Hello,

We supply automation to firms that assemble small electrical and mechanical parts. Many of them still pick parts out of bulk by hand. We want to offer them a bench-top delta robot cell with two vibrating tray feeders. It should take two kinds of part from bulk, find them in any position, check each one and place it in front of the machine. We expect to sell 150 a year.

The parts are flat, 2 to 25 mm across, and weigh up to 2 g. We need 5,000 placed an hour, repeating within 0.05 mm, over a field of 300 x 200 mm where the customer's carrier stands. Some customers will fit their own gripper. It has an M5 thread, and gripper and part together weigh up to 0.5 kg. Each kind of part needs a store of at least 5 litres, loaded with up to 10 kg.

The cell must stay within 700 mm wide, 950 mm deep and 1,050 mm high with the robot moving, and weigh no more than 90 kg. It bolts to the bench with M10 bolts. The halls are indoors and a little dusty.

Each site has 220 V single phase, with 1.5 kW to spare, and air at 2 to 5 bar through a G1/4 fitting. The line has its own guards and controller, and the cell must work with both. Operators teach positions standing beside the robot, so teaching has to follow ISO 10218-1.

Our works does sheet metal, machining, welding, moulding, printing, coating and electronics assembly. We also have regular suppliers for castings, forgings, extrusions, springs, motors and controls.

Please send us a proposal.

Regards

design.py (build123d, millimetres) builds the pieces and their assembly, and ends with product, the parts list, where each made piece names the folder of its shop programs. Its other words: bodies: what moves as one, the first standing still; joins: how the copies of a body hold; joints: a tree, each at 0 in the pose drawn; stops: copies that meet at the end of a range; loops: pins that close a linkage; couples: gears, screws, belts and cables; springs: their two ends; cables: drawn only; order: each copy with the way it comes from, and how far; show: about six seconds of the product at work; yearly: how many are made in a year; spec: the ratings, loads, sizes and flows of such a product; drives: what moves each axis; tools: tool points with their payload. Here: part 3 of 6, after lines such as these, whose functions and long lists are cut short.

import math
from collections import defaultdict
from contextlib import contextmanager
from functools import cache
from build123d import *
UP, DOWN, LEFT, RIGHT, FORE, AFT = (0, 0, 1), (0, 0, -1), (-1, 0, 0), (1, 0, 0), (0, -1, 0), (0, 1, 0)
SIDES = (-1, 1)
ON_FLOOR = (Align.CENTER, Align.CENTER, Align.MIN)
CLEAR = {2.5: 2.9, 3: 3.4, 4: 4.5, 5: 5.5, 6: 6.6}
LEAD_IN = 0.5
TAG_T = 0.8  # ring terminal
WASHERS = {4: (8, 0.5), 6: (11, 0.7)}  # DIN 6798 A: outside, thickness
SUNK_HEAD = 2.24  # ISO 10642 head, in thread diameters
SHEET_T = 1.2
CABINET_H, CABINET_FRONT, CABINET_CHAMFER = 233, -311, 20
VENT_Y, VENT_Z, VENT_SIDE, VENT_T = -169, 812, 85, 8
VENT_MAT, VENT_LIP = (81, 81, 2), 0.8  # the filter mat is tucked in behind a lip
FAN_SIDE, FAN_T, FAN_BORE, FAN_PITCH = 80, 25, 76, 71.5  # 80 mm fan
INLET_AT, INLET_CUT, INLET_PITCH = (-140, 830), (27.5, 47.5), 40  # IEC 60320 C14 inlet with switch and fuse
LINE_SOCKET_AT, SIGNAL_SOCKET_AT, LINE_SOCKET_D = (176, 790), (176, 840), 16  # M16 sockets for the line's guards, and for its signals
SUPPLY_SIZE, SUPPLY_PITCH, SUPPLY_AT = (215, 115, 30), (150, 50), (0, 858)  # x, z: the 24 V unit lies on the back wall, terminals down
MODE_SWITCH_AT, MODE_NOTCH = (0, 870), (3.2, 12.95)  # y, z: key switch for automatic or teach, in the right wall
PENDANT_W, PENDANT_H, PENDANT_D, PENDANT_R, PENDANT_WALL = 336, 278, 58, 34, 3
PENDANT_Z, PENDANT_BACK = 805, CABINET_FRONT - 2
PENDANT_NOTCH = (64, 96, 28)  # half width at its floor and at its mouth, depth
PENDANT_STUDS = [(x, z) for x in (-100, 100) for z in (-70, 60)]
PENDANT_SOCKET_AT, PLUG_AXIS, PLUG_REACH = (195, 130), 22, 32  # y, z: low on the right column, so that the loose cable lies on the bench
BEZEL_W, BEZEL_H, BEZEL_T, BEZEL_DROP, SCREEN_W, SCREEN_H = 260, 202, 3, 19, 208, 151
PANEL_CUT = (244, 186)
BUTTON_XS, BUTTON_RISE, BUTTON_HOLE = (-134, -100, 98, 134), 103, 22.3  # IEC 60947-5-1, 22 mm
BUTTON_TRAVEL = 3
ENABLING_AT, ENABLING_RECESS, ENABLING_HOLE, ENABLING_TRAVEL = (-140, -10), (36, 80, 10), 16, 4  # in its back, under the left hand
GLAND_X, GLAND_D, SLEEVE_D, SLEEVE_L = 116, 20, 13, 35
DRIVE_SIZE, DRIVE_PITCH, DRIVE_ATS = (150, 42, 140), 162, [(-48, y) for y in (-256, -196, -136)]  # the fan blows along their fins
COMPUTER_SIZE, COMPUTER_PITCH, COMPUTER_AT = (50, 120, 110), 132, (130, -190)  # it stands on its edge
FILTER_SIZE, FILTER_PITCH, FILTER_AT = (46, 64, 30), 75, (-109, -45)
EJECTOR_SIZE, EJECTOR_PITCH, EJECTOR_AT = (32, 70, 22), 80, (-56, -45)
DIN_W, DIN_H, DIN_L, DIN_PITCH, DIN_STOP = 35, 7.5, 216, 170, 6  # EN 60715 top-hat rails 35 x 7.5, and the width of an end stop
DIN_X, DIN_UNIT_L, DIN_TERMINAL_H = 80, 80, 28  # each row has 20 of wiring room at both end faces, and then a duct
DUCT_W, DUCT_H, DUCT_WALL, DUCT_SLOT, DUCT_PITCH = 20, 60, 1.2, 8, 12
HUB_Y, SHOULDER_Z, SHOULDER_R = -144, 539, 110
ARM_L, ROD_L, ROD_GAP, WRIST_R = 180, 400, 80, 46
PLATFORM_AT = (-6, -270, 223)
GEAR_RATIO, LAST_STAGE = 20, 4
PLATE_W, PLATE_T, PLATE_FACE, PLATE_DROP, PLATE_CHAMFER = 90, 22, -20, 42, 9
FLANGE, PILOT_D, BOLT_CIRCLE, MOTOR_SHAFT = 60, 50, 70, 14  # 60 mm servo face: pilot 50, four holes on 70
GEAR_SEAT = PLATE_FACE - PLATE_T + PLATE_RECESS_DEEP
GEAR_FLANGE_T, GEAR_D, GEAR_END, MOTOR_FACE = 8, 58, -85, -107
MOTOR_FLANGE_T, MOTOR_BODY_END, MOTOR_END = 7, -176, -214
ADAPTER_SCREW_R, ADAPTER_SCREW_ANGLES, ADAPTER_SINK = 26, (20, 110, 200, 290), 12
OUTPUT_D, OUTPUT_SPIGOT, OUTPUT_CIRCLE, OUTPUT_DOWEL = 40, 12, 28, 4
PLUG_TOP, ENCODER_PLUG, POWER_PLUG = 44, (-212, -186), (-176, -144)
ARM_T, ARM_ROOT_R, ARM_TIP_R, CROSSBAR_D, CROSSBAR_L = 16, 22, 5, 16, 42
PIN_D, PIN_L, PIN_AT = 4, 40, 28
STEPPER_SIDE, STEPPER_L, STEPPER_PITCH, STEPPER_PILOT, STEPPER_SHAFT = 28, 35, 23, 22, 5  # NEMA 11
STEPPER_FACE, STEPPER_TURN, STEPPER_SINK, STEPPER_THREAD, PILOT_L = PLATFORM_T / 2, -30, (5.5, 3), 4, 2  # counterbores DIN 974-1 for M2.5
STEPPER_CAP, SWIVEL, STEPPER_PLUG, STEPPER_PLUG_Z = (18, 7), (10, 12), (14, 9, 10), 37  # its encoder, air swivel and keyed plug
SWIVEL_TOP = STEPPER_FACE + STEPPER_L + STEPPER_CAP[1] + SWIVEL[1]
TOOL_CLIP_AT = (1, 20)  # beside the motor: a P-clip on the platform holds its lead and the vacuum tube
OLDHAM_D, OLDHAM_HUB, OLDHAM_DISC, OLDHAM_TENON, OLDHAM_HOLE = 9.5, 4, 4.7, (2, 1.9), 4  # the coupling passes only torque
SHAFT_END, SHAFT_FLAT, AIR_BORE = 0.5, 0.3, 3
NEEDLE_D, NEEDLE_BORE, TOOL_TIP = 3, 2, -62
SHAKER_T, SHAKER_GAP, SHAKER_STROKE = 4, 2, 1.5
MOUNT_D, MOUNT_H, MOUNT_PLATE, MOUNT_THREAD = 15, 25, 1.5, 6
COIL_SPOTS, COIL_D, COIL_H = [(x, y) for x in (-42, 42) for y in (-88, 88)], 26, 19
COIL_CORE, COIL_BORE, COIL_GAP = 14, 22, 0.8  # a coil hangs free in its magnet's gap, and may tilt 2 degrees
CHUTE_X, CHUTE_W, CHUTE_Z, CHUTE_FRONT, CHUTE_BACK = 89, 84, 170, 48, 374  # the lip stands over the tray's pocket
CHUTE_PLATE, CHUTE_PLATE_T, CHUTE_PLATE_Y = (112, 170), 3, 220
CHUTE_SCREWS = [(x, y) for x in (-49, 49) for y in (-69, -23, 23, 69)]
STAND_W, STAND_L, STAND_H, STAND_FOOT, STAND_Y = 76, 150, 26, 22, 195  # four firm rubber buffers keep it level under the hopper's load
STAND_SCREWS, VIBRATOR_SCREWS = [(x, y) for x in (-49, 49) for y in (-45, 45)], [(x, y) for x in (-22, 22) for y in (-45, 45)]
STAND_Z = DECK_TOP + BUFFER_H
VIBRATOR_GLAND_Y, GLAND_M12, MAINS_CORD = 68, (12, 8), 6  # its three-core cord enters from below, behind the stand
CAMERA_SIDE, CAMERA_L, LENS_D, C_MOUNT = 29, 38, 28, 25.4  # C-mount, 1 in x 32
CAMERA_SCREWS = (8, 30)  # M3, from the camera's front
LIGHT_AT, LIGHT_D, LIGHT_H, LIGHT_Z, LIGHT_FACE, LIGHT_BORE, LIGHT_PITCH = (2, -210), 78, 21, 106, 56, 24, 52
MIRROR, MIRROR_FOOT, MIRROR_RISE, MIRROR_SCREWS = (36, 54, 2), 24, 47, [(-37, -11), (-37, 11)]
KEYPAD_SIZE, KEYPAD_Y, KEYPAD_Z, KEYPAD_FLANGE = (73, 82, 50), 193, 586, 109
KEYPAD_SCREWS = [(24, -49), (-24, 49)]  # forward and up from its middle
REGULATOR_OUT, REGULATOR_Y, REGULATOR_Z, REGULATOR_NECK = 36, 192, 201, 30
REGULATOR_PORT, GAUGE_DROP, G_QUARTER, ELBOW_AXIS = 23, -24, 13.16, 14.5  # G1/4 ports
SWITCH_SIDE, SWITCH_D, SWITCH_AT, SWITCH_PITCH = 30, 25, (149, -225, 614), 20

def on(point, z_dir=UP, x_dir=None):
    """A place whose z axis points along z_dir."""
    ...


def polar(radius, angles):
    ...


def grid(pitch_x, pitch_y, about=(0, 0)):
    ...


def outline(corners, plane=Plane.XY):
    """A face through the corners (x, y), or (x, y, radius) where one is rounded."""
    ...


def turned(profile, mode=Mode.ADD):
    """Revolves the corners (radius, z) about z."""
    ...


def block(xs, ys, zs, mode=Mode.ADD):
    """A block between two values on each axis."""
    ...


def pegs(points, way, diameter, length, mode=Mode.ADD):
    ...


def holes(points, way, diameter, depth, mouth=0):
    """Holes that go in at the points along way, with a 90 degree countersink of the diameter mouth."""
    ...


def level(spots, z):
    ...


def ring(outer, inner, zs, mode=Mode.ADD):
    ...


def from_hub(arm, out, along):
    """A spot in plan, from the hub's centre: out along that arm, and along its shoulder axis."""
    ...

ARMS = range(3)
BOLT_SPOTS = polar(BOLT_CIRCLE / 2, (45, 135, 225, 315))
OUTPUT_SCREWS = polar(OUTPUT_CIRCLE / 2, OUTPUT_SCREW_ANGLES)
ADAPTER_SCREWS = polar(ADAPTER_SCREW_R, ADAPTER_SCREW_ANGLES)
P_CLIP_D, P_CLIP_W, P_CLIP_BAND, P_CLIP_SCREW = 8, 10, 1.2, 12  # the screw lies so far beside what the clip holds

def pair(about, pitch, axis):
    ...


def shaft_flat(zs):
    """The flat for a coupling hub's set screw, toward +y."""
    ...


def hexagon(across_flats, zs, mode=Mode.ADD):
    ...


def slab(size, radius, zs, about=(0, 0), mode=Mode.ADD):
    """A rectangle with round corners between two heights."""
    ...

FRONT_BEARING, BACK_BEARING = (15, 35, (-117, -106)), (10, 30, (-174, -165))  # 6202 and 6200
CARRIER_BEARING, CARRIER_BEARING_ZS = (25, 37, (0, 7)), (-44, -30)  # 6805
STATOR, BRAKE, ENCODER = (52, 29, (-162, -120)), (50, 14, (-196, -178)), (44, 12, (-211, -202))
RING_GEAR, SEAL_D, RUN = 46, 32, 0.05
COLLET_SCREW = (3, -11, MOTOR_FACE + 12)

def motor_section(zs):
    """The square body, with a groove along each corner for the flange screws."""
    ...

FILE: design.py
@cache
def make_servo_housing():
    with BuildPart() as housing:
        slab((FLANGE, FLANGE), 4, (MOTOR_FACE - MOTOR_FLANGE_T, MOTOR_FACE))
        motor_section((MOTOR_BODY_END, MOTOR_FACE - MOTOR_FLANGE_T))
        pegs([(0, 0, MOTOR_FACE)], UP, PILOT_D - 0.02, 3)
        block((-13, 13), (-PLUG_TOP, -FLANGE / 2), POWER_PLUG)
        holes([(0, 8 - PLUG_TOP, POWER_PLUG[1])], DOWN, 8, 6)
        holes(level(BOLT_SPOTS, MOTOR_FACE), DOWN, CLEAR[5], MOTOR_FLANGE_T)
        holes([(0, 0, MOTOR_BODY_END)], UP, 16, MOTOR_FACE - MOTOR_BODY_END + 3)
        for diameter, (low, high) in ((STATOR[0], (BACK_BEARING[2][1], FRONT_BEARING[2][0])), FRONT_BEARING[1:], BACK_BEARING[1:]):
            holes([(0, 0, low)], UP, diameter, high - low)
    return housing.part


@cache
def make_servo_cap():
    with BuildPart() as cap:
        motor_section((MOTOR_END, MOTOR_BODY_END))
        block((-13, 13), (-PLUG_TOP, -FLANGE / 2), ENCODER_PLUG)
        holes([(-13, 7 - PLUG_TOP, sum(ENCODER_PLUG) / 2)], RIGHT, 6, 6)
        holes([(0, 0, MOTOR_BODY_END)], DOWN, BRAKE[0], MOTOR_BODY_END - ENCODER[2][0])
        for side in SIDES:  # two small sunk screws in each flank
            heads = [(side * FLANGE / 2, y, z) for y, z in ((-15, MOTOR_END + 5), (15, MOTOR_BODY_END - 4))]
            holes(heads, (-side, 0, 0), 5, 1)
            pegs(heads, (-side, 0, 0), 3.8, 1)
            holes(heads, (-side, 0, 0), 1.6, 1)
    return cap.part


@cache
def make_servo_stator():
    outer, inner, (low, high) = STATOR
    with BuildPart() as stator:
        ring(outer, inner, (low, high))
        holes(level(polar(19.5, range(0, 360, 30)), low), UP, 6, high - low)
    return stator.part


@cache
def make_servo_rotor():
    shaft, front, back, (low, high) = MOTOR_SHAFT / 2, FRONT_BEARING[0] / 2 - RUN, BACK_BEARING[0] / 2 - RUN, STATOR[2]
    magnets, disc = STATOR[1] / 2 - 0.5, BRAKE[2][0] + 3
    with BuildPart() as rotor:
        turned([(0, MOTOR_FACE + 27), (shaft, MOTOR_FACE + 27), (shaft, MOTOR_FACE + 3), (front, MOTOR_FACE + 3), (front, high), (magnets, high),
            (magnets, low), (back, low),
                (back, disc + 2), (20, disc + 2), (20, disc), (back, disc), (back, ENCODER[2][1] + 3), (17, ENCODER[2][1] + 3), (17, ENCODER[2][1] + 2),
                (0, ENCODER[2][1] + 2)])
    return rotor.part


@cache
def make_servo_brake():
    outer, inner, (low, high) = BRAKE
    with BuildPart() as brake:
        ring(outer, inner, (low, high))
        holes([(0, 0, low + 2.8)], UP, 41, 2.4)  # the friction disc runs here
    return brake.part


@cache
def make_servo_encoder():
    outer, chip, (low, high) = ENCODER
    with BuildPart() as encoder:
        pegs([(0, 0, low)], UP, outer, high - low - 2)
        block((4, 4 + chip), (-4, 4), (high - 2, high))
    return encoder.part


@cache
def make_ball_bearing(inner, outer, zs):
    with BuildPart() as bearing:
        ring(outer, inner, zs)
        for z in zs:  # the seals lie below the rings' faces
            turned([(0.35 * outer / 2 + 0.65 * inner / 2, z - 0.4), (0.7 * outer / 2 + 0.3 * inner / 2, z - 0.4), (0.7 * outer / 2 + 0.3 * inner / 2, z + 0.4),
                (0.35 * outer / 2 + 0.65 * inner / 2, z + 0.4)], Mode.SUBTRACT)
    return bearing.part


@cache
def make_gearbox_case():
    nose, body, bore, seat, lip = PILOT_D / 2 - 0.01, GEAR_D / 2, RING_GEAR / 2, CARRIER_BEARING[1] / 2, SEAL_D / 2
    back = GEAR_SEAT - GEAR_FLANGE_T
    with BuildPart() as case:
        slab((FLANGE + 2, FLANGE + 2), 7, (back, GEAR_SEAT))
        holes([(0, 0, back)], UP, PILOT_D - 2, GEAR_FLANGE_T)
        turned([(lip, PLATE_FACE), (nose - LEAD_IN, PLATE_FACE), (nose, PLATE_FACE - LEAD_IN), (nose, back), (body - 2, back), (body - 2, GEAR_END + 14),
            (body, GEAR_END + 12), (body, GEAR_END), (bore + LEAD_IN, GEAR_END), (bore, GEAR_END + LEAD_IN), (bore, back - 3), (seat, back - 3),
            (seat, PLATE_FACE - 3), (lip, PLATE_FACE - 3)])
        holes(level(BOLT_SPOTS, back), UP, CLEAR[5], GEAR_FLANGE_T)
        holes(level(ADAPTER_SCREWS, GEAR_END), UP, 3, 8)
    return case.part


@cache
def make_gearbox_seal():
    outer, shaft = SEAL_D / 2, CARRIER_BEARING[0] / 2 - 0.2  # the lip presses on the carrier
    with BuildPart() as seal:
        turned([(shaft + 1, PLATE_FACE), (outer, PLATE_FACE), (outer, PLATE_FACE - 2.8), (outer - 1, PLATE_FACE - 2.8), (outer - 1, PLATE_FACE - 1),
            (shaft + 1.5, PLATE_FACE - 1),
                (shaft + 1, PLATE_FACE - 2.8), (shaft, PLATE_FACE - 2.2)])
    return seal.part


@cache
def make_gearbox_adapter():
    with BuildPart() as adapter:
        slab((FLANGE, FLANGE), 3, (MOTOR_FACE, GEAR_END))
        pegs([(0, 0, GEAR_END)], UP, RING_GEAR - 0.04, 2)
        holes([(0, 0, MOTOR_FACE)], UP, 34, GEAR_END - MOTOR_FACE + 2)
        holes([(0, 0, MOTOR_FACE)], UP, PILOT_D, 4, mouth=PILOT_D + 2 * LEAD_IN)
        holes(level(ADAPTER_SCREWS, MOTOR_FACE), UP, CLEAR[3], GEAR_END - MOTOR_FACE)
        holes(level(ADAPTER_SCREWS, MOTOR_FACE), UP, 5.8, ADAPTER_SINK)
        holes(level(BOLT_SPOTS, MOTOR_FACE), UP, 5, GEAR_END - MOTOR_FACE)
        holes([(FLANGE / 2, *COLLET_SCREW[1:])], LEFT, 8, FLANGE / 2)  # way in to the collet's screw
    return adapter.part


def planets(ratio, zs):
    """Three planets of a stage with that ratio, at their pitch circles less the play."""
    sun = RING_GEAR / (ratio - 1)
    pegs(level(polar((RING_GEAR + sun) / 4, (0, 120, 240)), zs[0]), UP, (RING_GEAR - sun) / 2 - 0.3, zs[1] - zs[0])


@cache
def make_gearbox_carrier():
    face, neck, spigot = -ARM_T / 2, CARRIER_BEARING[0] / 2 - RUN, OUTPUT_SPIGOT / 2 - 0.01
    with BuildPart() as carrier:
        turned([(0, face + 6), (spigot - LEAD_IN, face + 6), (spigot, face + 5.5), (spigot, face), (OUTPUT_D / 2, face), (OUTPUT_D / 2, PLATE_FACE + 1),
            (neck, PLATE_FACE + 1), (neck, -48), (21, -48), (21, -52), (0, -52)])
        planets(LAST_STAGE, (-63, -52))
        pegs([(OUTPUT_CIRCLE / 2, 0, face)], UP, OUTPUT_DOWEL, 5)
        holes(level(OUTPUT_SCREWS, face), DOWN, 4, 10)
    return carrier.part


@cache
def make_gearbox_first_stage():
    sun = RING_GEAR / (LAST_STAGE - 1) / 2
    with BuildPart() as stage:
        turned([(0, -52.2), (sun, -52.2), (sun, -64), (21, -64), (21, -67), (0, -67)])
        planets(GEAR_RATIO / LAST_STAGE, (-76, -67))
    return stage.part


@cache
def make_gearbox_sun():
    sun = RING_GEAR / (GEAR_RATIO / LAST_STAGE - 1) / 2
    with BuildPart() as wheel:
        turned([(0, -67.2), (sun, -67.2), (sun, -77), (8.5, -77), (8.5, -88), (16, -88), (16, -101), (MOTOR_SHAFT / 2, -101),
            (MOTOR_SHAFT / 2, MOTOR_FACE + 27), (0, MOTOR_FACE + 27)])
        block((-0.5, 0.5), (-17, 0), (-101, -86), Mode.SUBTRACT)  # the collet's slit
        holes([COLLET_SCREW], RIGHT, 7.4, 15)
        holes([COLLET_SCREW], LEFT, CLEAR[4], 3)
        holes([COLLET_SCREW], LEFT, 4, 17)
    return wheel.part


STEPPER_ROTOR, STEPPER_SHAFT_TOP = (16, (STEPPER_FACE + 7, STEPPER_FACE + 27)), SWIVEL_TOP - SWIVEL[1] - 2


@cache
def make_stepper_case():
    """Its plug lies on the +y face, and takes the lead from +x."""
    back, side, (wide, out, tall), (rotor, (low, high)) = STEPPER_FACE + STEPPER_L, STEPPER_SIDE / 2, STEPPER_PLUG, STEPPER_ROTOR
    with BuildPart() as case:
        slab((STEPPER_SIDE, STEPPER_SIDE), 3, (STEPPER_FACE, back))
        pegs([(0, 0, STEPPER_FACE)], DOWN, STEPPER_PILOT - 0.04, PILOT_L)
        pegs([(0, 0, back)], UP, *STEPPER_CAP)
        pegs([(0, 0, SWIVEL_TOP)], DOWN, *SWIVEL)
        holes([(0, 0, SWIVEL_TOP)], DOWN, 4, SWIVEL[1])  # push-in port for 4 mm tube
        holes([(0, 0, SWIVEL_TOP)], DOWN, AIR_BORE, SWIVEL_TOP - STEPPER_SHAFT_TOP)
        holes([(0, 0, STEPPER_SHAFT_TOP + 0.1)], DOWN, STEPPER_SHAFT + 2 * RUN, SWIVEL_TOP)
        holes([(0, 0, low - 0.1)], UP, rotor + 0.2, high - low + 0.2)
        holes(level(grid(STEPPER_PITCH, STEPPER_PITCH), STEPPER_FACE), UP, 2.5, STEPPER_THREAD)
        block((-wide / 2, wide / 2), (side, side + out), (STEPPER_PLUG_Z - tall / 2, STEPPER_PLUG_Z + tall / 2))
        holes([(wide / 2, TOOL_CLIP_AT[1] - 2, STEPPER_PLUG_Z)], LEFT, 4, 6)
    return case.part


@cache
def make_stepper_rotor():
    with BuildPart() as rotor:
        ring(STEPPER_SHAFT - 0.02, AIR_BORE, (SHAFT_END, STEPPER_SHAFT_TOP))
        ring(STEPPER_ROTOR[0], AIR_BORE, STEPPER_ROTOR[1])
        shaft_flat((SHAFT_END, SHAFT_END + OLDHAM_HUB))
    return rotor.part


@cache
def make_coil_body():
    """The magnet, in its steel cup."""
    core, bore, rim = COIL_CORE / 2, COIL_BORE / 2, COIL_D / 2
    with BuildPart() as body:
        turned([(0, 0), (rim, 0), (rim, COIL_H), (bore, COIL_H), (bore, 5), (core, 5), (core, COIL_H - 2), (0, COIL_H - 2)])
        holes([(0, 0, 0)], UP, 4, 8)
    return body.part


@cache
def make_coil_mover():
    inner, outer, cap = COIL_CORE / 2 + COIL_GAP, COIL_BORE / 2 - COIL_GAP, COIL_H + SHAKER_STROKE
    with BuildPart() as mover:
        turned([(2, cap), (inner, cap), (inner, 7), (outer, 7), (outer, cap), (COIL_D / 2, cap), (COIL_D / 2, MOUNT_H), (2, MOUNT_H)])
    return mover.part


VIBRATOR_H = CHUTE_Z - CHUTE_PLATE_T - STAND_Z - STAND_H
VIBRATOR_FEET = [(x, y + STAND_Y - CHUTE_PLATE_Y) for x, y in VIBRATOR_SCREWS]


@cache
def make_chute_vibrator():
    half, under = CHUTE_PLATE[1] / 2, VIBRATOR_H - 8
    with BuildPart() as unit:
        block((-35, 35), (-half, half), (0, 20))
        slab(CHUTE_PLATE, 5, (under, VIBRATOR_H))
        for y in (-half + 4, half - 18):  # leaf springs lean back, with two clamp bolts at the upper end
            extrude(outline([(y, 20), (y + 3, 20), (y + 15, under), (y + 12, under)], Plane.YZ), 26, both=True)
            pegs([(x, y + 12, under - 9) for x in (-16, 16)], FORE, 11, 9)
        block((-20, 20), (-30, 25), (20, under - 6))  # electromagnet
        for side in SIDES:
            block((side * 35, side * 38), (25 - half, half - 25), (0, under - 2))
        holes([(-40, y, under - 20) for y in (-15, 35)], RIGHT, 14, 8)
        holes([(32, y, under - 20) for y in (-15, 35)], RIGHT, 14, 8)
        holes(level(CHUTE_SCREWS, under), UP, 5, 8)
        holes(level(VIBRATOR_FEET, 0), UP, 5, 10)
        holes([(0, VIBRATOR_GLAND_Y, 0)], UP, GLAND_M12[0], GLAND_M12[1] + 4)
    return unit.part


# ---------------------------------------------------------------- bought: pendant; x right, y up, z out of the cabinet's front

PENDANT_SEAM, GLAND_Z = 16, 30


def pendant_body(zs, wall=0, mode=Mode.ADD):
    (floor, mouth, deep), half, top = PENDANT_NOTCH, PENDANT_W / 2 - wall, PENDANT_H / 2 - wall
    right = [(half, -top, PENDANT_R - wall), (half, top, PENDANT_R - wall), (mouth + wall / 2, top, 25 - wall), (floor + wall / 2, top - deep, 25 + wall)]
    extrude(outline(right + [(-x, y, r) for x, y, r in right[::-1]], Plane.XY.offset(zs[0])), zs[1] - zs[0], mode=mode)


@cache
def make_pendant_back():
    with BuildPart() as shell:
        pendant_body((0, PENDANT_SEAM))
        fillet(shell.edges().group_by(Axis.Z)[0], 4)
        pendant_body((PENDANT_WALL, PENDANT_SEAM), PENDANT_WALL, Mode.SUBTRACT)
        pegs(level(PENDANT_STUDS, PENDANT_BACK - CABINET_FRONT), UP, 14, 14)
        holes(level(PENDANT_STUDS, PENDANT_BACK - CABINET_FRONT), UP, 5, 10)
        wide, long, deep = ENABLING_RECESS
        slab((wide + 2 * PENDANT_WALL, long + 2 * PENDANT_WALL), 12 + PENDANT_WALL, (PENDANT_WALL, deep + PENDANT_WALL), ENABLING_AT)
        slab((wide, long), 12, (0, deep), ENABLING_AT, Mode.SUBTRACT)
        holes([(*ENABLING_AT, deep)], UP, ENABLING_HOLE + 0.2, PENDANT_WALL)
    return shell.part


@cache
def make_pendant_front():
    with BuildPart() as shell:
        pendant_body((PENDANT_SEAM, PENDANT_D))
        fillet(shell.edges().group_by(Axis.Z)[-1], 8)
        pendant_body((PENDANT_SEAM, PENDANT_D - PENDANT_WALL - 1), PENDANT_WALL + 1, Mode.SUBTRACT)
        slab(PANEL_CUT, 2, (PENDANT_D - 5, PENDANT_D), (0, -BEZEL_DROP), Mode.SUBTRACT)
        holes([(x, BUTTON_RISE, PENDANT_D) for x in BUTTON_XS], DOWN, BUTTON_HOLE, 5)
        holes([(GLAND_X, -PENDANT_H / 2, GLAND_Z)], AFT, GLAND_D, 5)
    return shell.part


@cache
def make_pendant_strap():
    floor, half = PENDANT_H / 2 - PENDANT_NOTCH[2], PENDANT_NOTCH[0] + 4
    with BuildPart() as strap:
        with BuildSketch(Plane.XY.offset(GLAND_Z - 18)):
            with BuildLine():
                ThreePointArc((-half, floor + 12), (0, floor + 27), (half, floor + 12))
                Polyline((half, floor + 12), (half + 6, floor + 6), (half, floor), (half - 4, floor + 6))
                ThreePointArc((half - 4, floor + 6), (0, floor + 20), (4 - half, floor + 6))
                Polyline((4 - half, floor + 6), (-half, floor), (-half - 6, floor + 6), (-half, floor + 12))
            make_face()
        extrude(amount=18)
        pendant_body((0, PENDANT_D), mode=Mode.SUBTRACT)
    return strap.part


@cache
def make_touch_panel():
    with BuildPart() as panel:
        slab((BEZEL_W, BEZEL_H), 4, (PENDANT_D, PENDANT_D + BEZEL_T), (0, -BEZEL_DROP))
        slab((PANEL_CUT[0] - 1, PANEL_CUT[1] - 1), 2, (PENDANT_D - 30, PENDANT_D), (0, -BEZEL_DROP))
        slab((SCREEN_W + 2.4, SCREEN_H + 2.4), 0.5, (PENDANT_D, PENDANT_D + BEZEL_T), (0, -BEZEL_DROP), Mode.SUBTRACT)
    return panel.part


@cache
def make_screen_gasket():
    with BuildPart() as gasket:
        slab((SCREEN_W + 2, SCREEN_H + 2), 0.5, (PENDANT_D, PENDANT_D + 1), (0, -BEZEL_DROP))
        slab((SCREEN_W - 8, SCREEN_H - 8), 0.5, (PENDANT_D, PENDANT_D + 1), (0, -BEZEL_DROP), Mode.SUBTRACT)
    return gasket.part


@cache
def make_screen_glass():
    with BuildPart() as glass:
        slab((SCREEN_W, SCREEN_H), 0.5, (PENDANT_D + 1, PENDANT_D + BEZEL_T - 0.3), (0, -BEZEL_DROP))
    return glass.part


PLUNGER = [(0, -4), (6, -4), (6, -2), (4, -2), (4, 8)]


@cache
def make_button_body():
    bore = [(0, -4 - BUTTON_TRAVEL), (6 + RUN, -4 - BUTTON_TRAVEL), (6 + RUN, -2), (4 + RUN, -2), (4 + RUN, 8 - BUTTON_TRAVEL), (11, 8 - BUTTON_TRAVEL)]
    with BuildPart() as body:
        turned([*bore, (11, 13), (12.5, 13), (14, 11), (14, 0), (11.1, 0), (11.1, -4), (14, -4), (14, -10), (0, -10)])
        block((-10, 10), (-14, 14), (-36, -10))  # contact blocks
    return body.part


@cache
def make_button_cap():
    with BuildPart() as cap:
        turned([*PLUNGER, (10.9, 8), (10.9, 14, 1.5), (0, 14)])
    return cap.part


@cache
def make_mushroom():
    with BuildPart() as head:
        turned([*PLUNGER, (10.9, 8), (10.9, 17), (19.5, 17, 1), (19.5, 27, 4), (8, 30), (0, 30)])
    return head.part


@cache
def make_enabling_body():
    """Clamped in the floor of the finger recess; z points out of the pendant's back."""
    neck, floor, top = ENABLING_HOLE / 2, -6 - ENABLING_TRAVEL, 6 - ENABLING_TRAVEL
    with BuildPart() as body:
        turned([(0, floor), (6 + RUN, floor), (6 + RUN, -4), (4 + RUN, -4), (4 + RUN, top), (12, top), (12, 0), (neck, 0), (neck, -PENDANT_WALL),
            (12, -PENDANT_WALL), (12, -24), (0, -24)])
    return body.part


@cache
def make_enabling_button():
    with BuildPart() as button:
        turned([(0, -6), (6, -6), (6, -4), (4, -4), (4, 6), (10, 6), (10, 9, 1.5), (0, 9)])
    return button.part


@cache
def make_pendant_gland():
    """M20 gland; z points out of the pendant."""
    with BuildPart() as gland:
        hexagon(23, (0, 6))
        turned([(0, -10), (GLAND_D / 2, -10), (GLAND_D / 2, 9), (12, 9), (12, 23, 4), (0, 23)])
        holes([(0, 0, -10)], UP, SLEEVE_D, 33)
    return gland.part


@cache
def make_pendant_sleeve():
    with BuildPart() as sleeve:
        ring(SLEEVE_D, 7, (0, 23 + SLEEVE_L))
    return sleeve.part


# ---------------------------------------------------------------- bought: in the cabinet, each standing on z = 0

EAR_T = 2


def eared_case(size, pitch, axis="y"):
    """A case with a screw ear at each end."""
    wide, long, tall = size
    slab((wide, long), 2, (0, tall))
    slab((wide - 6, pitch + 12) if axis == "y" else (pitch + 12, long - 6), 2, (0, EAR_T))
    holes(level(pair((0, 0), pitch, axis), 0), UP, CLEAR[4], EAR_T)


def sockets(spots, size, top, height=6):
    """Open sockets on a case's top, one at each spot."""
    for spot in spots:
        slab(size, 1, (top, top + height), spot)
        slab((size[0] - 2, size[1] - 2), 0.5, (top, top + height), spot, Mode.SUBTRACT)


DRIVE_PORTS = {name: (17 * k - 60, 0) for k, name in enumerate(("mains", "motor", "encoder", "bus out", "bus in", "stop out", "stop in", "supply"))}


@cache
def make_servo_drive():
    long, wide, tall = DRIVE_SIZE
    with BuildPart() as drive:
        eared_case(DRIVE_SIZE, DRIVE_PITCH, "x")
        for z in range(12, tall - 20, 10):  # heat sink
            block((-long / 2, long / 2), (wide / 2 - 9, wide / 2), (z, z + 6), Mode.SUBTRACT)
        sockets(list(DRIVE_PORTS.values()), (14, 16), tall)
    return drive.part


COMPUTER_PORTS = {name: (x, 40 - 20 * k) for x, names in ((-11, ("top camera", "low camera", "bus", "Network", "USB")),
    (11, ("supply", "outputs", "stop", "line", "pendant"))) for k, name in enumerate(names)}


@cache
def make_computer():
    wide, long, tall = COMPUTER_SIZE
    with BuildPart() as computer:
        eared_case(COMPUTER_SIZE, COMPUTER_PITCH)
        for y in range(-50, 50, 8):  # heat sink
            block((-wide / 2, 8 - wide / 2), (y, y + 5), (8, tall - 10), Mode.SUBTRACT)
        sockets(list(COMPUTER_PORTS.values()), (14, 12), tall)
    return computer.part


SUPPLY_PORTS = {name: (16 * k - 40, -SUPPLY_SIZE[1] / 2, SUPPLY_SIZE[2] / 2 - 5) for k, name in enumerate(("live", "neutral", "earth", "minus", "plus",
    "second plus"))}
SUPPLY_THREAD = 6


@cache
def make_power_supply():
    wide, tall, deep = SUPPLY_SIZE
    with BuildPart() as supply:
        slab((wide, tall), 2, (0, deep))
        holes([(x, y, deep) for x in range(-10, 80, 20) for y in range(-40, 41, 20)], DOWN, 9, 1)
        holes([(-65, 0, deep)], DOWN, 60, 1)
        holes(level(grid(*SUPPLY_PITCH), 0), UP, 4, SUPPLY_THREAD)
        pegs(list(SUPPLY_PORTS.values()), FORE, 10, 6)
        holes(list(SUPPLY_PORTS.values()), FORE, 5, 6)
    return supply.part


FILTER_PORTS = pair((0, 0), 44, "y")


@cache
def make_mains_filter():
    with BuildPart() as unit:
        eared_case(FILTER_SIZE, FILTER_PITCH)
    return unit.part


@cache
def make_filter_terminals():
    with BuildPart() as terminals:
        slab((24, 10), 1, (FILTER_SIZE[2], FILTER_SIZE[2] + 10))
    return terminals.part


EJECTOR_PORTS = {"air": (0, 27), "vacuum": (8, -27), "gauge": (-8, -27)}
VALVE_H = 26


@cache
def make_ejector():
    tall = EJECTOR_SIZE[2]
    with BuildPart() as unit:
        eared_case(EJECTOR_SIZE, EJECTOR_PITCH)
        for y in (-9, 9):  # suction and release valves
            slab((30, 17), 1, (tall, tall + VALVE_H), (0, y))
        sockets(list(EJECTOR_PORTS.values()), (10, 10), tall, 10)
    return unit.part


@cache
def make_din_rail():
    half = DIN_W / 2
    with BuildPart() as rail:
        extrude(outline([(-13.5, 0), (13.5, 0), (13.5, DIN_H - 1), (half, DIN_H - 1), (half, DIN_H), (12.5, DIN_H), (12.5, 1), (-12.5, 1), (-12.5, DIN_H),
            (-half, DIN_H), (-half, DIN_H - 1), (-13.5, DIN_H - 1)], Plane.YZ), DIN_L / 2, both=True)
        holes(level(pair((0, 0), DIN_PITCH, "x"), 0), UP, CLEAR[4], 1)
    return rail.part


DIN_SHOULDER, DIN_TERMINAL_DEEP = 46, 9


def rail_foot(width, length, height):
    """A block that clips over the rail's lips."""
    half = DIN_W / 2
    block((-width / 2, width / 2), (-length / 2, length / 2), (DIN_H - 3, height))
    block((-width / 2, width / 2), (-half, half), (DIN_H - 1, DIN_H), Mode.SUBTRACT)
    block((-width / 2, width / 2), (0.6 - half, half - 0.6), (DIN_H - 3, DIN_H), Mode.SUBTRACT)


def pole_places(width, poles):
    return [(k + 0.5) * width / poles - width / 2 for k in range(poles)]


@cache
def make_din_unit(width, poles, height):
    """Cores go into both end faces, and are clamped by screws in the shoulders."""
    with BuildPart() as unit:
        rail_foot(width, DIN_UNIT_L, DIN_SHOULDER)
        block((-width / 2, width / 2), (-22, 22), (DIN_SHOULDER, height))
        for side in SIDES:
            holes([(x, side * DIN_UNIT_L / 2, DIN_TERMINAL_H) for x in pole_places(width, poles)], (0, -side, 0), 5, DIN_TERMINAL_DEEP)
            holes([(x, side * (DIN_UNIT_L / 2 - 6), DIN_SHOULDER) for x in pole_places(width, poles)], DOWN, 5, 6)
    return unit.part


@cache
def make_end_stop():
    with BuildPart() as stop:
        rail_foot(DIN_STOP, 46, 35)
    return stop.part


@cache
def make_duct(length):
    """Runs along x from the origin, slotted in both walls; its snap-on lid is drawn in one with it"""
    half = DUCT_W / 2
    with BuildPart() as duct:
        block((0, length), (-half, half), (0, DUCT_H))
        block((0, length), (DUCT_WALL - half, half - DUCT_WALL), (DUCT_WALL, DUCT_H - DUCT_WALL), Mode.SUBTRACT)
        with Locations(*[(x, 0, DUCT_H / 2) for x in range(DUCT_PITCH // 2, length, DUCT_PITCH)]):
            Box(DUCT_SLOT, DUCT_W, DUCT_H - 8, mode=Mode.SUBTRACT)
    return duct.part


MODE_THREAD, MODE_BARREL, MODE_DEEP, MODE_LOCK, MODE_ENTRY = 22, 16, 45, 19, (10, -20, -37)  # IEC 60947-5-1, 22 mm


@cache
def make_mode_switch_head():
    """The wall's outside is z = 0, and its notch lies toward +y."""
    barrel, pocket = MODE_THREAD / 2, MODE_LOCK / 2 + 0.15
    with BuildPart() as head:
        turned([(0, 2), (pocket, 2), (pocket, 9), (13.5, 9), (15, 7.5), (15, 0), (barrel, 0), (barrel, -MODE_BARREL), (8, -MODE_BARREL), (8, -2), (0, -2)])
        block((-1.5, 1.5), (barrel - 1, MODE_NOTCH[1] - 0.25), (-0.8 * SHEET_T, 0))
        block((-1.6, 1.6), (0, barrel), (-MODE_BARREL, 3 - MODE_BARREL), Mode.SUBTRACT)  # clocks the contact block
    return head.part


@cache
def make_mode_switch_nut():
    with BuildPart() as nut:
        ring(28.6, MODE_THREAD, (-SHEET_T - 5, -SHEET_T))
        holes(level(polar(14.6, range(0, 360, 30)), -SHEET_T), DOWN, 2.4, 5)
    return nut.part

@cache
def make_mode_switch_contacts():
    with BuildPart() as contacts:
        block((-15, 15), (-17, 17), (-20, 4 - MODE_BARREL))
        holes([(0, 0, -MODE_BARREL)], UP, MODE_THREAD + 0.1, 4)
        block((-1.5, 1.5), (8.5, 12), (-MODE_BARREL, 2.8 - MODE_BARREL))
        for x in (-MODE_ENTRY[0], MODE_ENTRY[0]):
            block((x - 4.9, x + 4.9), (MODE_ENTRY[1], -MODE_ENTRY[1]), (-MODE_DEEP, -20))
            holes([(x, *MODE_ENTRY[1:])], AFT, 4, 4)
    return contacts.part


@cache
def make_mode_key():
    """The lock's barrel with its key in."""
    with BuildPart() as key:
        pegs([(0, 0, 2)], UP, MODE_LOCK, 8.5)
        block((-1, 1), (-4, 4), (10, 24))
        with BuildSketch(Plane.YZ):
            with Locations((0, 32)):
                RectangleRounded(24, 20, 7)
            with Locations((0, 37)):
                Circle(2.5, mode=Mode.SUBTRACT)
        extrude(amount=1, both=True)
    return key.part


@cache
def make_fan():
    with BuildPart() as fan:
        slab((FAN_SIDE, FAN_SIDE), 4, (0, FAN_T))
        holes([(0, 0, 0)], UP, FAN_BORE, FAN_T)
        holes(level(grid(FAN_PITCH, FAN_PITCH), 0), UP, CLEAR[4], FAN_T)
        Cylinder(17, FAN_T - 2, align=ON_FLOOR)
        with Locations((0, 0, 1.5)):
            Box(FAN_BORE + 1, 4, 3)
            Box(4, FAN_BORE + 1, 3)
        with Locations(*[Rot(0, 0, a) * Pos(26, 0, 13) * Rot(45, 0, 0) for a in range(0, 360, 60)]):
            Box(20, 19, 1.2)
    return fan.part


VENT_SEAT = VENT_T - VENT_LIP - VENT_MAT[2]


@cache
def make_vent_cover():
    """A frame with a finger guard, on which the filter mat lies."""
    with BuildPart() as cover:
        slab((VENT_SIDE, VENT_SIDE), 3, (0, VENT_T))
        fillet(cover.edges().group_by(Axis.Z)[-1], 1)
        slab(VENT_MAT[:2], 1.5, (VENT_SEAT, VENT_T - VENT_LIP), mode=Mode.SUBTRACT)
        slab([side - 2 * VENT_LIP for side in VENT_MAT[:2]], 1.5, (VENT_SEAT, VENT_T), mode=Mode.SUBTRACT)
        holes([(0, 0, 0)], UP, FAN_BORE, VENT_SEAT)
        for x in range(-30, 31, 10):
            block((x - 0.6, x + 0.6), (-FAN_BORE / 2, FAN_BORE / 2), (VENT_SEAT - 2.5, VENT_SEAT))
        holes(level(grid(FAN_PITCH, FAN_PITCH), 0), UP, 3, VENT_SEAT)
    return cover.part


@cache
def make_vent_mat():
    with BuildPart() as mat:
        slab(VENT_MAT[:2], 1.5, (VENT_SEAT, VENT_T - VENT_LIP))
    return mat.part


INLET_DEEP, TERMINAL_L = 24, 17


@cache
def make_mains_inlet():
    wide, tall = INLET_CUT
    with BuildPart() as inlet:
        slab((INLET_PITCH + 10, tall + 4), 4, (0, 3))
        slab((wide - 0.6, tall - 0.6), 1, (-INLET_DEEP, 0))
        slab((24, 17), 3, (-14, 3), (0, -12), Mode.SUBTRACT)
        for x, y in ((-7, -14), (0, -10), (7, -14)):
            block((x - 1, x + 1), (y - 2, y + 2), (-14, 0))
        block((-10, 10), (7, 20), (3, 7))  # two-pole rocker
        block((-12, 12), (-2, 5), (3, 4))  # fuse drawer
        holes(level(pair((0, 0), INLET_PITCH, "x"), 3), DOWN, CLEAR[3], 3, SUNK_HEAD * 3)
    return inlet.part


def contacts(count):
    """Up to eight pins stand in a ring, and nineteen in two rings round one."""
    rings = [(4.5, count)] if count <= 8 else [(4.8, 12), (2.5, 6), (0, 1)]
    return [at for radius, n in rings for at in polar(radius, [360 * k / n for k in range(n)])]


@cache
def make_line_socket(pins):
    rim = LINE_SOCKET_D / 2
    with BuildPart() as socket:
        turned([(0, -12), (rim, -12), (rim, 0), (9.5, 0), (9.5, 2), (rim, 2), (rim, 8), (6.5, 8), (6.5, 0), (0, 0)])
        pegs(level(contacts(pins), 0), UP, 1, 6)
    return socket.part


@cache
def make_pendant_plug(pins):
    """Screwed on its socket; the cable leaves along x, through a cord grip."""
    rim = LINE_SOCKET_D / 2
    with BuildPart() as plug:
        turned([(0, 1), (6.4, 1), (6.4, 8), (rim, 8), (rim, 3), (10, 3), (10, 12), (9, 12), (9, PLUG_AXIS + 9, 4), (0, PLUG_AXIS + 9)])
        pegs([(0, 0, PLUG_AXIS)], RIGHT, 14, PLUG_REACH - 10)
        pegs([(0, 0, PLUG_AXIS)], RIGHT, 11, PLUG_REACH)
        holes([(PLUG_REACH, 0, PLUG_AXIS)], LEFT, 6, 12)
        holes(level(contacts(pins), 1), UP, 1.05, 6)
    return plug.part


COUPLER_DEEP = 20


@cache
def make_coupler(wide, tall):
    """Snaps into its cut-out from +z, with a latch at each side."""
    half, catch = wide / 2 - 0.1, -SHEET_T - 0.1
    with BuildPart() as coupler:
        slab((2 * half, tall - 0.2), 0.3, (-COUPLER_DEEP, 0))
        for side in SIDES:
            extrude(outline([(side * half, catch), (side * (half + 0.6), catch), (side * half, catch - 3)], Plane.XZ), 3, both=True)
            block((side * (half - 1.7), side * (half - 0.9)), (-tall, tall), (-14, 0), Mode.SUBTRACT)
            block((side * (half - 1.7), side * half), (-tall, tall), (-0.3, 0), Mode.SUBTRACT)
        slab((wide + 3, tall + 2), 0.5, (0, 1))
        slab((wide - 4.6, tall - 2), 0.3, (-9, 1), mode=Mode.SUBTRACT)
    return coupler.part


@cache
def make_socket_nut():
    with BuildPart() as nut:
        hexagon(19, (0, 3))
        holes([(0, 0, 0)], UP, LINE_SOCKET_D, 3)
    return nut.part


@cache
def make_ring_terminal():
    with BuildPart() as terminal:
        ring(8, 4.3, (0, TAG_T))
        block((-2, 2), (-9, -3), (0, TAG_T))
        pegs([(0, -8, 2.2)], FORE, 4.4, TERMINAL_L - 8)
    return terminal.part


# ---------------------------------------------------------------- bought: optics, keypad unit and pneumatics


@cache
def make_camera():
    """Looks along -z from z = 0; its tapped side faces +x."""
    with BuildPart() as camera:
        slab((CAMERA_SIDE, CAMERA_SIDE), 1.5, (0, CAMERA_L))
        holes([(0, 0, 0)], UP, C_MOUNT, 6)
        holes([(CAMERA_SIDE / 2, 0, z) for z in CAMERA_SCREWS], LEFT, 3, 5)
        block((-11, 0), (-7, 7), (CAMERA_L - 5, CAMERA_L), Mode.SUBTRACT)  # network socket
        holes([(7, 0, CAMERA_L)], DOWN, 8, 4)
    return camera.part


@cache
def make_lens(length, locks=()):
    """locks lists the heights of the thumb screws that clamp its rings."""
    r = LENS_D / 2
    with BuildPart() as lens:
        turned([(0, 4), (C_MOUNT / 2, 4), (C_MOUNT / 2, 0), (r - 1, 0), (r - 1, -length * 0.4), (r, -length * 0.4), (r, 17 - length), (r - 1, 17 - length),
            (r - 1, 14 - length),
                (r, 14 - length), (r, -length), (r - 2, -length), (r - 3, 4 - length), (0, 2 - length)])
        for z in locks:
            pegs([(0, r - 2, z)], AFT, 6, 6)
    return lens.part


@cache
def make_ring_light():
    with BuildPart() as housing:
        turned([(LIGHT_BORE / 2, 0), (LIGHT_D / 2, 0), (LIGHT_D / 2, LIGHT_H, 0.8), (LIGHT_FACE / 2, LIGHT_H), (LIGHT_FACE / 2, LIGHT_H - 8),
            (LIGHT_BORE / 2, LIGHT_H - 8)])
        holes(level(pair((0, 0), LIGHT_PITCH, "x"), 0), UP, 3, 6)
    return housing.part


@cache
def make_light_diffuser():
    """Its thin middle is the red filter through which the camera looks."""
    with BuildPart() as diffuser:
        turned([(LIGHT_BORE / 2, LIGHT_H - 8), (LIGHT_FACE / 2, LIGHT_H - 8), (LIGHT_FACE / 2, LIGHT_H), (0, LIGHT_H), (0, LIGHT_H - 1.5),
            (LIGHT_BORE / 2, LIGHT_H - 1.5)])
    return diffuser.part


@cache
def make_mirror():
    with BuildPart() as mirror_glass:
        Box(MIRROR[1], MIRROR[0], MIRROR[2], align=(Align.CENTER, Align.CENTER, Align.MAX))
    return mirror_glass.part


KEYPAD_FACE, KEYPAD_FACE_AT = (62, 58), (0, 4)
KEYPAD_KEYS = [(-22, 15), (-22, 0), (16, 0), (-22, -16), (-4, -16), (16, -16)]
KEYPAD_DISPLAY, KEYPAD_DISPLAY_AT = (27, 13), (12, 17)


@cache
def make_keypad_case():
    wide, tall, deep = KEYPAD_SIZE
    with BuildPart() as case:
        slab((wide, KEYPAD_FLANGE), 1, (0, EAR_T))
        slab((wide, tall), 2, (0, deep - 12))
        slab((wide - 1, tall - 1), 2, (deep - 12, deep - 11))
        slab((wide, tall), 2, (deep - 11, deep))
        holes(level(KEYPAD_SCREWS, 0), UP, CLEAR[4], EAR_T)
    return case.part


@cache
def make_keypad_face():
    deep = KEYPAD_SIZE[2]
    with BuildPart() as face:
        slab(KEYPAD_FACE, 3, (deep, deep + 0.8), KEYPAD_FACE_AT)
        pegs(level(KEYPAD_KEYS, deep), UP, 11, 1.8)
        slab(KEYPAD_DISPLAY, 0.5, (deep, deep + 0.8), KEYPAD_DISPLAY_AT, Mode.SUBTRACT)
    return face.part


@cache
def make_keypad_display():
    with BuildPart() as display:
        slab(KEYPAD_DISPLAY, 0.5, (KEYPAD_SIZE[2], KEYPAD_SIZE[2] + 0.8), KEYPAD_DISPLAY_AT)
    return display.part


@cache
def make_keypad_button():
    with BuildPart() as button:
        pegs([(-8, KEYPAD_SIZE[1] / 2, 34)], AFT, 13, 6)
    return button.part


@cache
def make_keypad_terminals():
    under = -KEYPAD_SIZE[1] / 2
    with BuildPart() as terminals:
        block((-30, 14), (under - 8, under), (26, 42))
        block((14, 27), (under - 4, under), (12, 42))
    return terminals.part


@cache
def make_keypad_post():
    with BuildPart() as post:
        turned([(0, 0), (2.5, 0), (2.5, 7, 1), (0, 7)])
    return post.part


GAUGE_D, GAUGE_FACE, PORT_DEEP = 42, -50, 11


@cache
def make_regulator_body():
    """Hangs from z = 0, with G1/4 ports along y and the gauge toward -x."""
    with BuildPart() as body:
        turned([(0, -49), (20, -49, 1.5), (20, 0), (REGULATOR_NECK / 2, 0), (REGULATOR_NECK / 2, 11), (14, 11), (13, 37, 3), (0, 37)])
        pegs([(0, -REGULATOR_PORT, GAUGE_DROP)], AFT, 20, 2 * REGULATOR_PORT)
        pegs([(0, 0, GAUGE_DROP)], LEFT, 16, 28)
        pegs([(-27, 0, GAUGE_DROP)], LEFT, GAUGE_D - 2, 14)
        pegs([(-40, 0, GAUGE_DROP)], LEFT, GAUGE_D, -GAUGE_FACE - 40)
        holes([(GAUGE_FACE, 0, GAUGE_DROP)], RIGHT, GAUGE_D - 3, 2)
        for side in SIDES:  # air comes in at the front
            holes([(0, side * REGULATOR_PORT, GAUGE_DROP)], (0, -side, 0), G_QUARTER, PORT_DEEP)
    return body.part


ELBOW_THREAD, ELBOW_REACH, HOSE_D = 7, 21, 6


@cache
def make_push_in_elbow():
    """Its thread points along -z, and the hose leaves toward +x."""
    with BuildPart() as elbow:
        hexagon(16, (0, 5.5))
        turned([(0, -ELBOW_THREAD), (G_QUARTER / 2, -ELBOW_THREAD), (G_QUARTER / 2, 0), (6.5, 0), (6.5, ELBOW_AXIS + 6.5, 3), (0, ELBOW_AXIS + 6.5)])
        pegs([(0, 0, ELBOW_AXIS)], RIGHT, 12, ELBOW_REACH - 2.5)
        pegs([(0, 0, ELBOW_AXIS)], RIGHT, 10, ELBOW_REACH)
        holes([(0, 0, -ELBOW_THREAD)], UP, 4.2, ELBOW_THREAD + ELBOW_AXIS + 2.5)
        holes([(0, 0, ELBOW_AXIS)], RIGHT, 4, ELBOW_REACH)
        holes([(ELBOW_REACH, 0, ELBOW_AXIS)], LEFT, HOSE_D, 17)
    return elbow.part


@cache
def make_gauge_dial():
    with BuildPart() as dial:
        pegs([(GAUGE_FACE + 2, 0, GAUGE_DROP)], LEFT, GAUGE_D - 3, 1.6)
    return dial.part


@cache
def make_regulator_bowl():
    with BuildPart() as bowl:
        turned([(18, -49), (18, -63), (17, -63), (17, -100, 9), (3, -100), (3, -97), (14, -97, 6), (14, -49)])
        pegs(level(polar(17.7, range(0, 360, 30)), -62), UP, 2.4, 12)  # grip ribs on its collar
    return bowl.part


@cache
def make_regulator_filter():
    with BuildPart() as element:
        turned([(0, -49), (8, -49), (8, -64), (12, -64), (12, -66), (3, -66), (3, -100), (3.5, -100), (3.5, -103), (5.5, -103), (5.5, -109), (2, -109),
            (2, -119), (0, -119)])
    return element.part


@cache
def make_regulator_nut():
    with BuildPart() as nut:
        turned([(REGULATOR_NECK / 2, 0), (19.5, 0, 1), (19.5, 8, 2), (REGULATOR_NECK / 2, 8)])
    return nut.part


@cache
def make_vacuum_switch():
    """Its back is z = 0."""
    with BuildPart() as case:
        slab((SWITCH_SIDE, SWITCH_SIDE), 1.5, (0, SWITCH_D))
        holes([(s * SWITCH_PITCH / 2, -8, 0) for s in SIDES], UP, 3, 5)
        holes([(0, 4, 0)], UP, 10, 5)
        slab((24, 18), 0.5, (SWITCH_D - 1, SWITCH_D), (0, 1), Mode.SUBTRACT)
        for side in SIDES:  # a small sunk screw in each flank
            head, way = [(side * SWITCH_SIDE / 2, -2, 6)], (-side, 0, 0)
            holes(head, way, 5, 1)
            pegs(head, way, 3.8, 1)
            holes(head, way, 1.6, 1)
    return case.part


@cache
def make_switch_display():
    with BuildPart() as display:
        slab((24, 18), 0.5, (SWITCH_D - 1, SWITCH_D), (0, 1))
    return display.part




def shoulder_frame(arm):
    return Pos(0, HUB_Y, SHOULDER_Z) * Rot(0, 0, 120 * arm) * Pos(0, -SHOULDER_R, 0) * on((0, 0, 0), RIGHT, FORE)


def spot(frame, *point):
    return (frame * Pos(*point)).position


def axis_of(frame, way=UP):
    return spot(frame, *way) - frame.position


def wrist(arm, platform=PLATFORM_AT):
    return Vector(platform) + Vector(*from_hub(arm, WRIST_R, 0))


def shoulder_angle(arm, platform=PLATFORM_AT):
    out, down, aside = spot(shoulder_frame(arm).inverse(), *wrist(arm, platform))
    reach = math.hypot(out, down)
    return math.degrees(math.atan2(down, out) - math.acos((ARM_L**2 + reach**2 + aside**2 - ROD_L**2) / (2 * ARM_L * reach)))


SHOULDERS = [shoulder_frame(k) for k in ARMS]
ANGLES = [shoulder_angle(k) for k in ARMS]
ARM_FRAMES = [frame * Rot(0, 0, angle) for frame, angle in zip(SHOULDERS, ANGLES)]
SHOULDER_AXES = [axis_of(frame) for frame in SHOULDERS]
ROD_WAYS = [(wrist(k) - spot(ARM_FRAMES[k], ARM_L, 0, 0)).normalized() for k in ARMS]
PIN_WAYS = [ROD_WAYS[k].cross(SHOULDER_AXES[k]).normalized() for k in ARMS]
PLATFORM = Pos(*PLATFORM_AT)
NEEDLE = PLATFORM * Pos(0, 0, TOOL_TIP)
HAND = {-1: "left", 1: "right"}


def ball(arm, side, end):
    """A ball's centre; end 1 is the elbow and -1 the wrist."""
    return (spot(ARM_FRAMES[arm], ARM_L, 0, 0) if end > 0 else wrist(arm)) + SHOULDER_AXES[arm] * (side * ROD_GAP / 2)


def cup_frame(arm, side, end):
    return on(ball(arm, side, end), ROD_WAYS[arm] * end, PIN_WAYS[arm].cross(ROD_WAYS[arm]) * -side)


def pin_centre(arm, side, end):
    return ball(arm, side, end) + ROD_WAYS[arm] * (end * PIN_AT)


def rod_body(arm, side):
    return f"{HAND[side]} rod {arm + 1}"


def tie_body(arm, end):
    return f"{'elbow' if end > 0 else 'wrist'} tie {arm + 1}"


# ---------------------------------------------------------------- putting it together, step by step

PLACES, BODIES, JOINS, STEPS = defaultdict(list), defaultdict(list, frame=[]), [], [[]]


def copies(piece, places, body="frame"):
    names = [f"{piece}-{len(PLACES[piece]) + k + 1}" for k in range(len(places))]
    PLACES[piece] += places
    BODIES[body] += names
    return names


def step(names, way=UP, travel=40, **more):
    STEPS[-1].append({"put": list(names), **(more if "path" in more or "in_place" in more else {"from": list(way), "travel": travel, **more})})
    return names


def fit(piece, *places, way=UP, travel=40, body="frame", joins=(), **more):
    """Puts copies of a piece in one step; joins lists (copy, kind of join)."""
    names = step(copies(piece, list(places), body), way, travel, **more)
    JOINS.extend([name, other, kind] for name in names for other, kind in joins)
    return names[0] if len(names) == 1 else names


def welded(*others):
    return [(other, "weld") for other in others]


# Studs and screws on the linkage, the drives, the hub, the feeders and the chutes go in with medium threadlocker.
# Those of the trays and the thumb knobs, which come out often, have a nylon patch


def screws(kind, size, length, points, way, body="frame", frame=Location(), by=(), lift=2):
    """Screws whose heads look along way; points and way are given in frame. by lists the further moves that bring one out of a tight place."""
    for point in points:
        path = {"path": [list(axis_of(frame, way) * (length + lift)), *map(list, by)]} if by else {}
        fit(f"{kind} screw M{size}x{length}", frame * on(point, way), way=axis_of(frame, way), travel=length + lift, body=body, **path)


def rivet_nuts(tube, size, points, way):
    fit(f"Rivet nut M{size}", *[on(point, way) for point in points], way=way, travel=20, joins=[(tube, "crimp")])


def clinch_nuts(sheet, points, way, frame=Location(), stainless=False):
    """A clinch nut must be harder than its sheet: stainless sheet takes the hardened kind."""
    nut = "Hardened clinch nut" if stainless else "Clinch nut"
    fit(nut, *[frame * on(point, way) for point in points], way=axis_of(frame, way), travel=10, joins=[(sheet, "press")])


def earth_tag(place):
    """A ring terminal on bare metal, under a toothed washer; gives the place of the nut or the screw's head."""
    fit("Earth terminal", place, way=axis_of(place), travel=15)
    fit("Toothed washer M4", place * Pos(0, 0, TAG_T), way=axis_of(place), travel=15)
    return place * Pos(0, 0, TAG_T + WASHERS[4][1])


def p_clip(place, body="frame"):
    """It is opened, laid round its lines and screwed shut."""
    fit("P-clip", place, way=axis_of(place), travel=15, body=body)
    screws("Button", 4, 8, [(P_CLIP_SCREW, 0, 2 * P_CLIP_BAND)], UP, body, place)


def unit(place, parts, way=UP, travel=40, **more):
    """A bought unit goes in as one; parts lists (piece, body) or (piece, body, place within the unit)."""
    return step([copies(piece, [place * (*within, Location())[0]], body)[0] for piece, body, *within in parts], way, travel, **more)


@contextmanager
def group(name, way=UP, travel=40, **more):
    """What is put inside is built on the bench, and then goes in as a whole."""
    STEPS.append([])
    yield
    steps = STEPS.pop()
    STEPS[-1].append({"group": name, "steps": steps})
    step([f"@{name}"], way, travel, **more)


CAMERA_LEAD_X, LIGHT_LEAD_Y = -138, 112
DECK_CLIPS = [(CAMERA_LEAD_X, 80, 90), (CAMERA_LEAD_X, -140, 90), (120, LIGHT_LEAD_Y, 0), (LIGHT_AT[0], -140, 90)]  # x, y, heading
CORD_CLIP_XS, CORD_CLIP_Z = (-70, 15), 25  # on the base's back rail, for the right vibrator's cord
ARM_CLIPS, ROD_TIES, TIE_TURN = (70, 120), (125, 275), -35  # where the tool lines are fixed on arm 1 and its left rod
WRIST_LOOP = (40, 65)  # they turn off the rod so far past its lower tie, and arch so high over the swivel: slack for the trays' far corners
TIED_ROD = cup_frame(0, -1, 1) * Rot(0, 0, TIE_TURN)
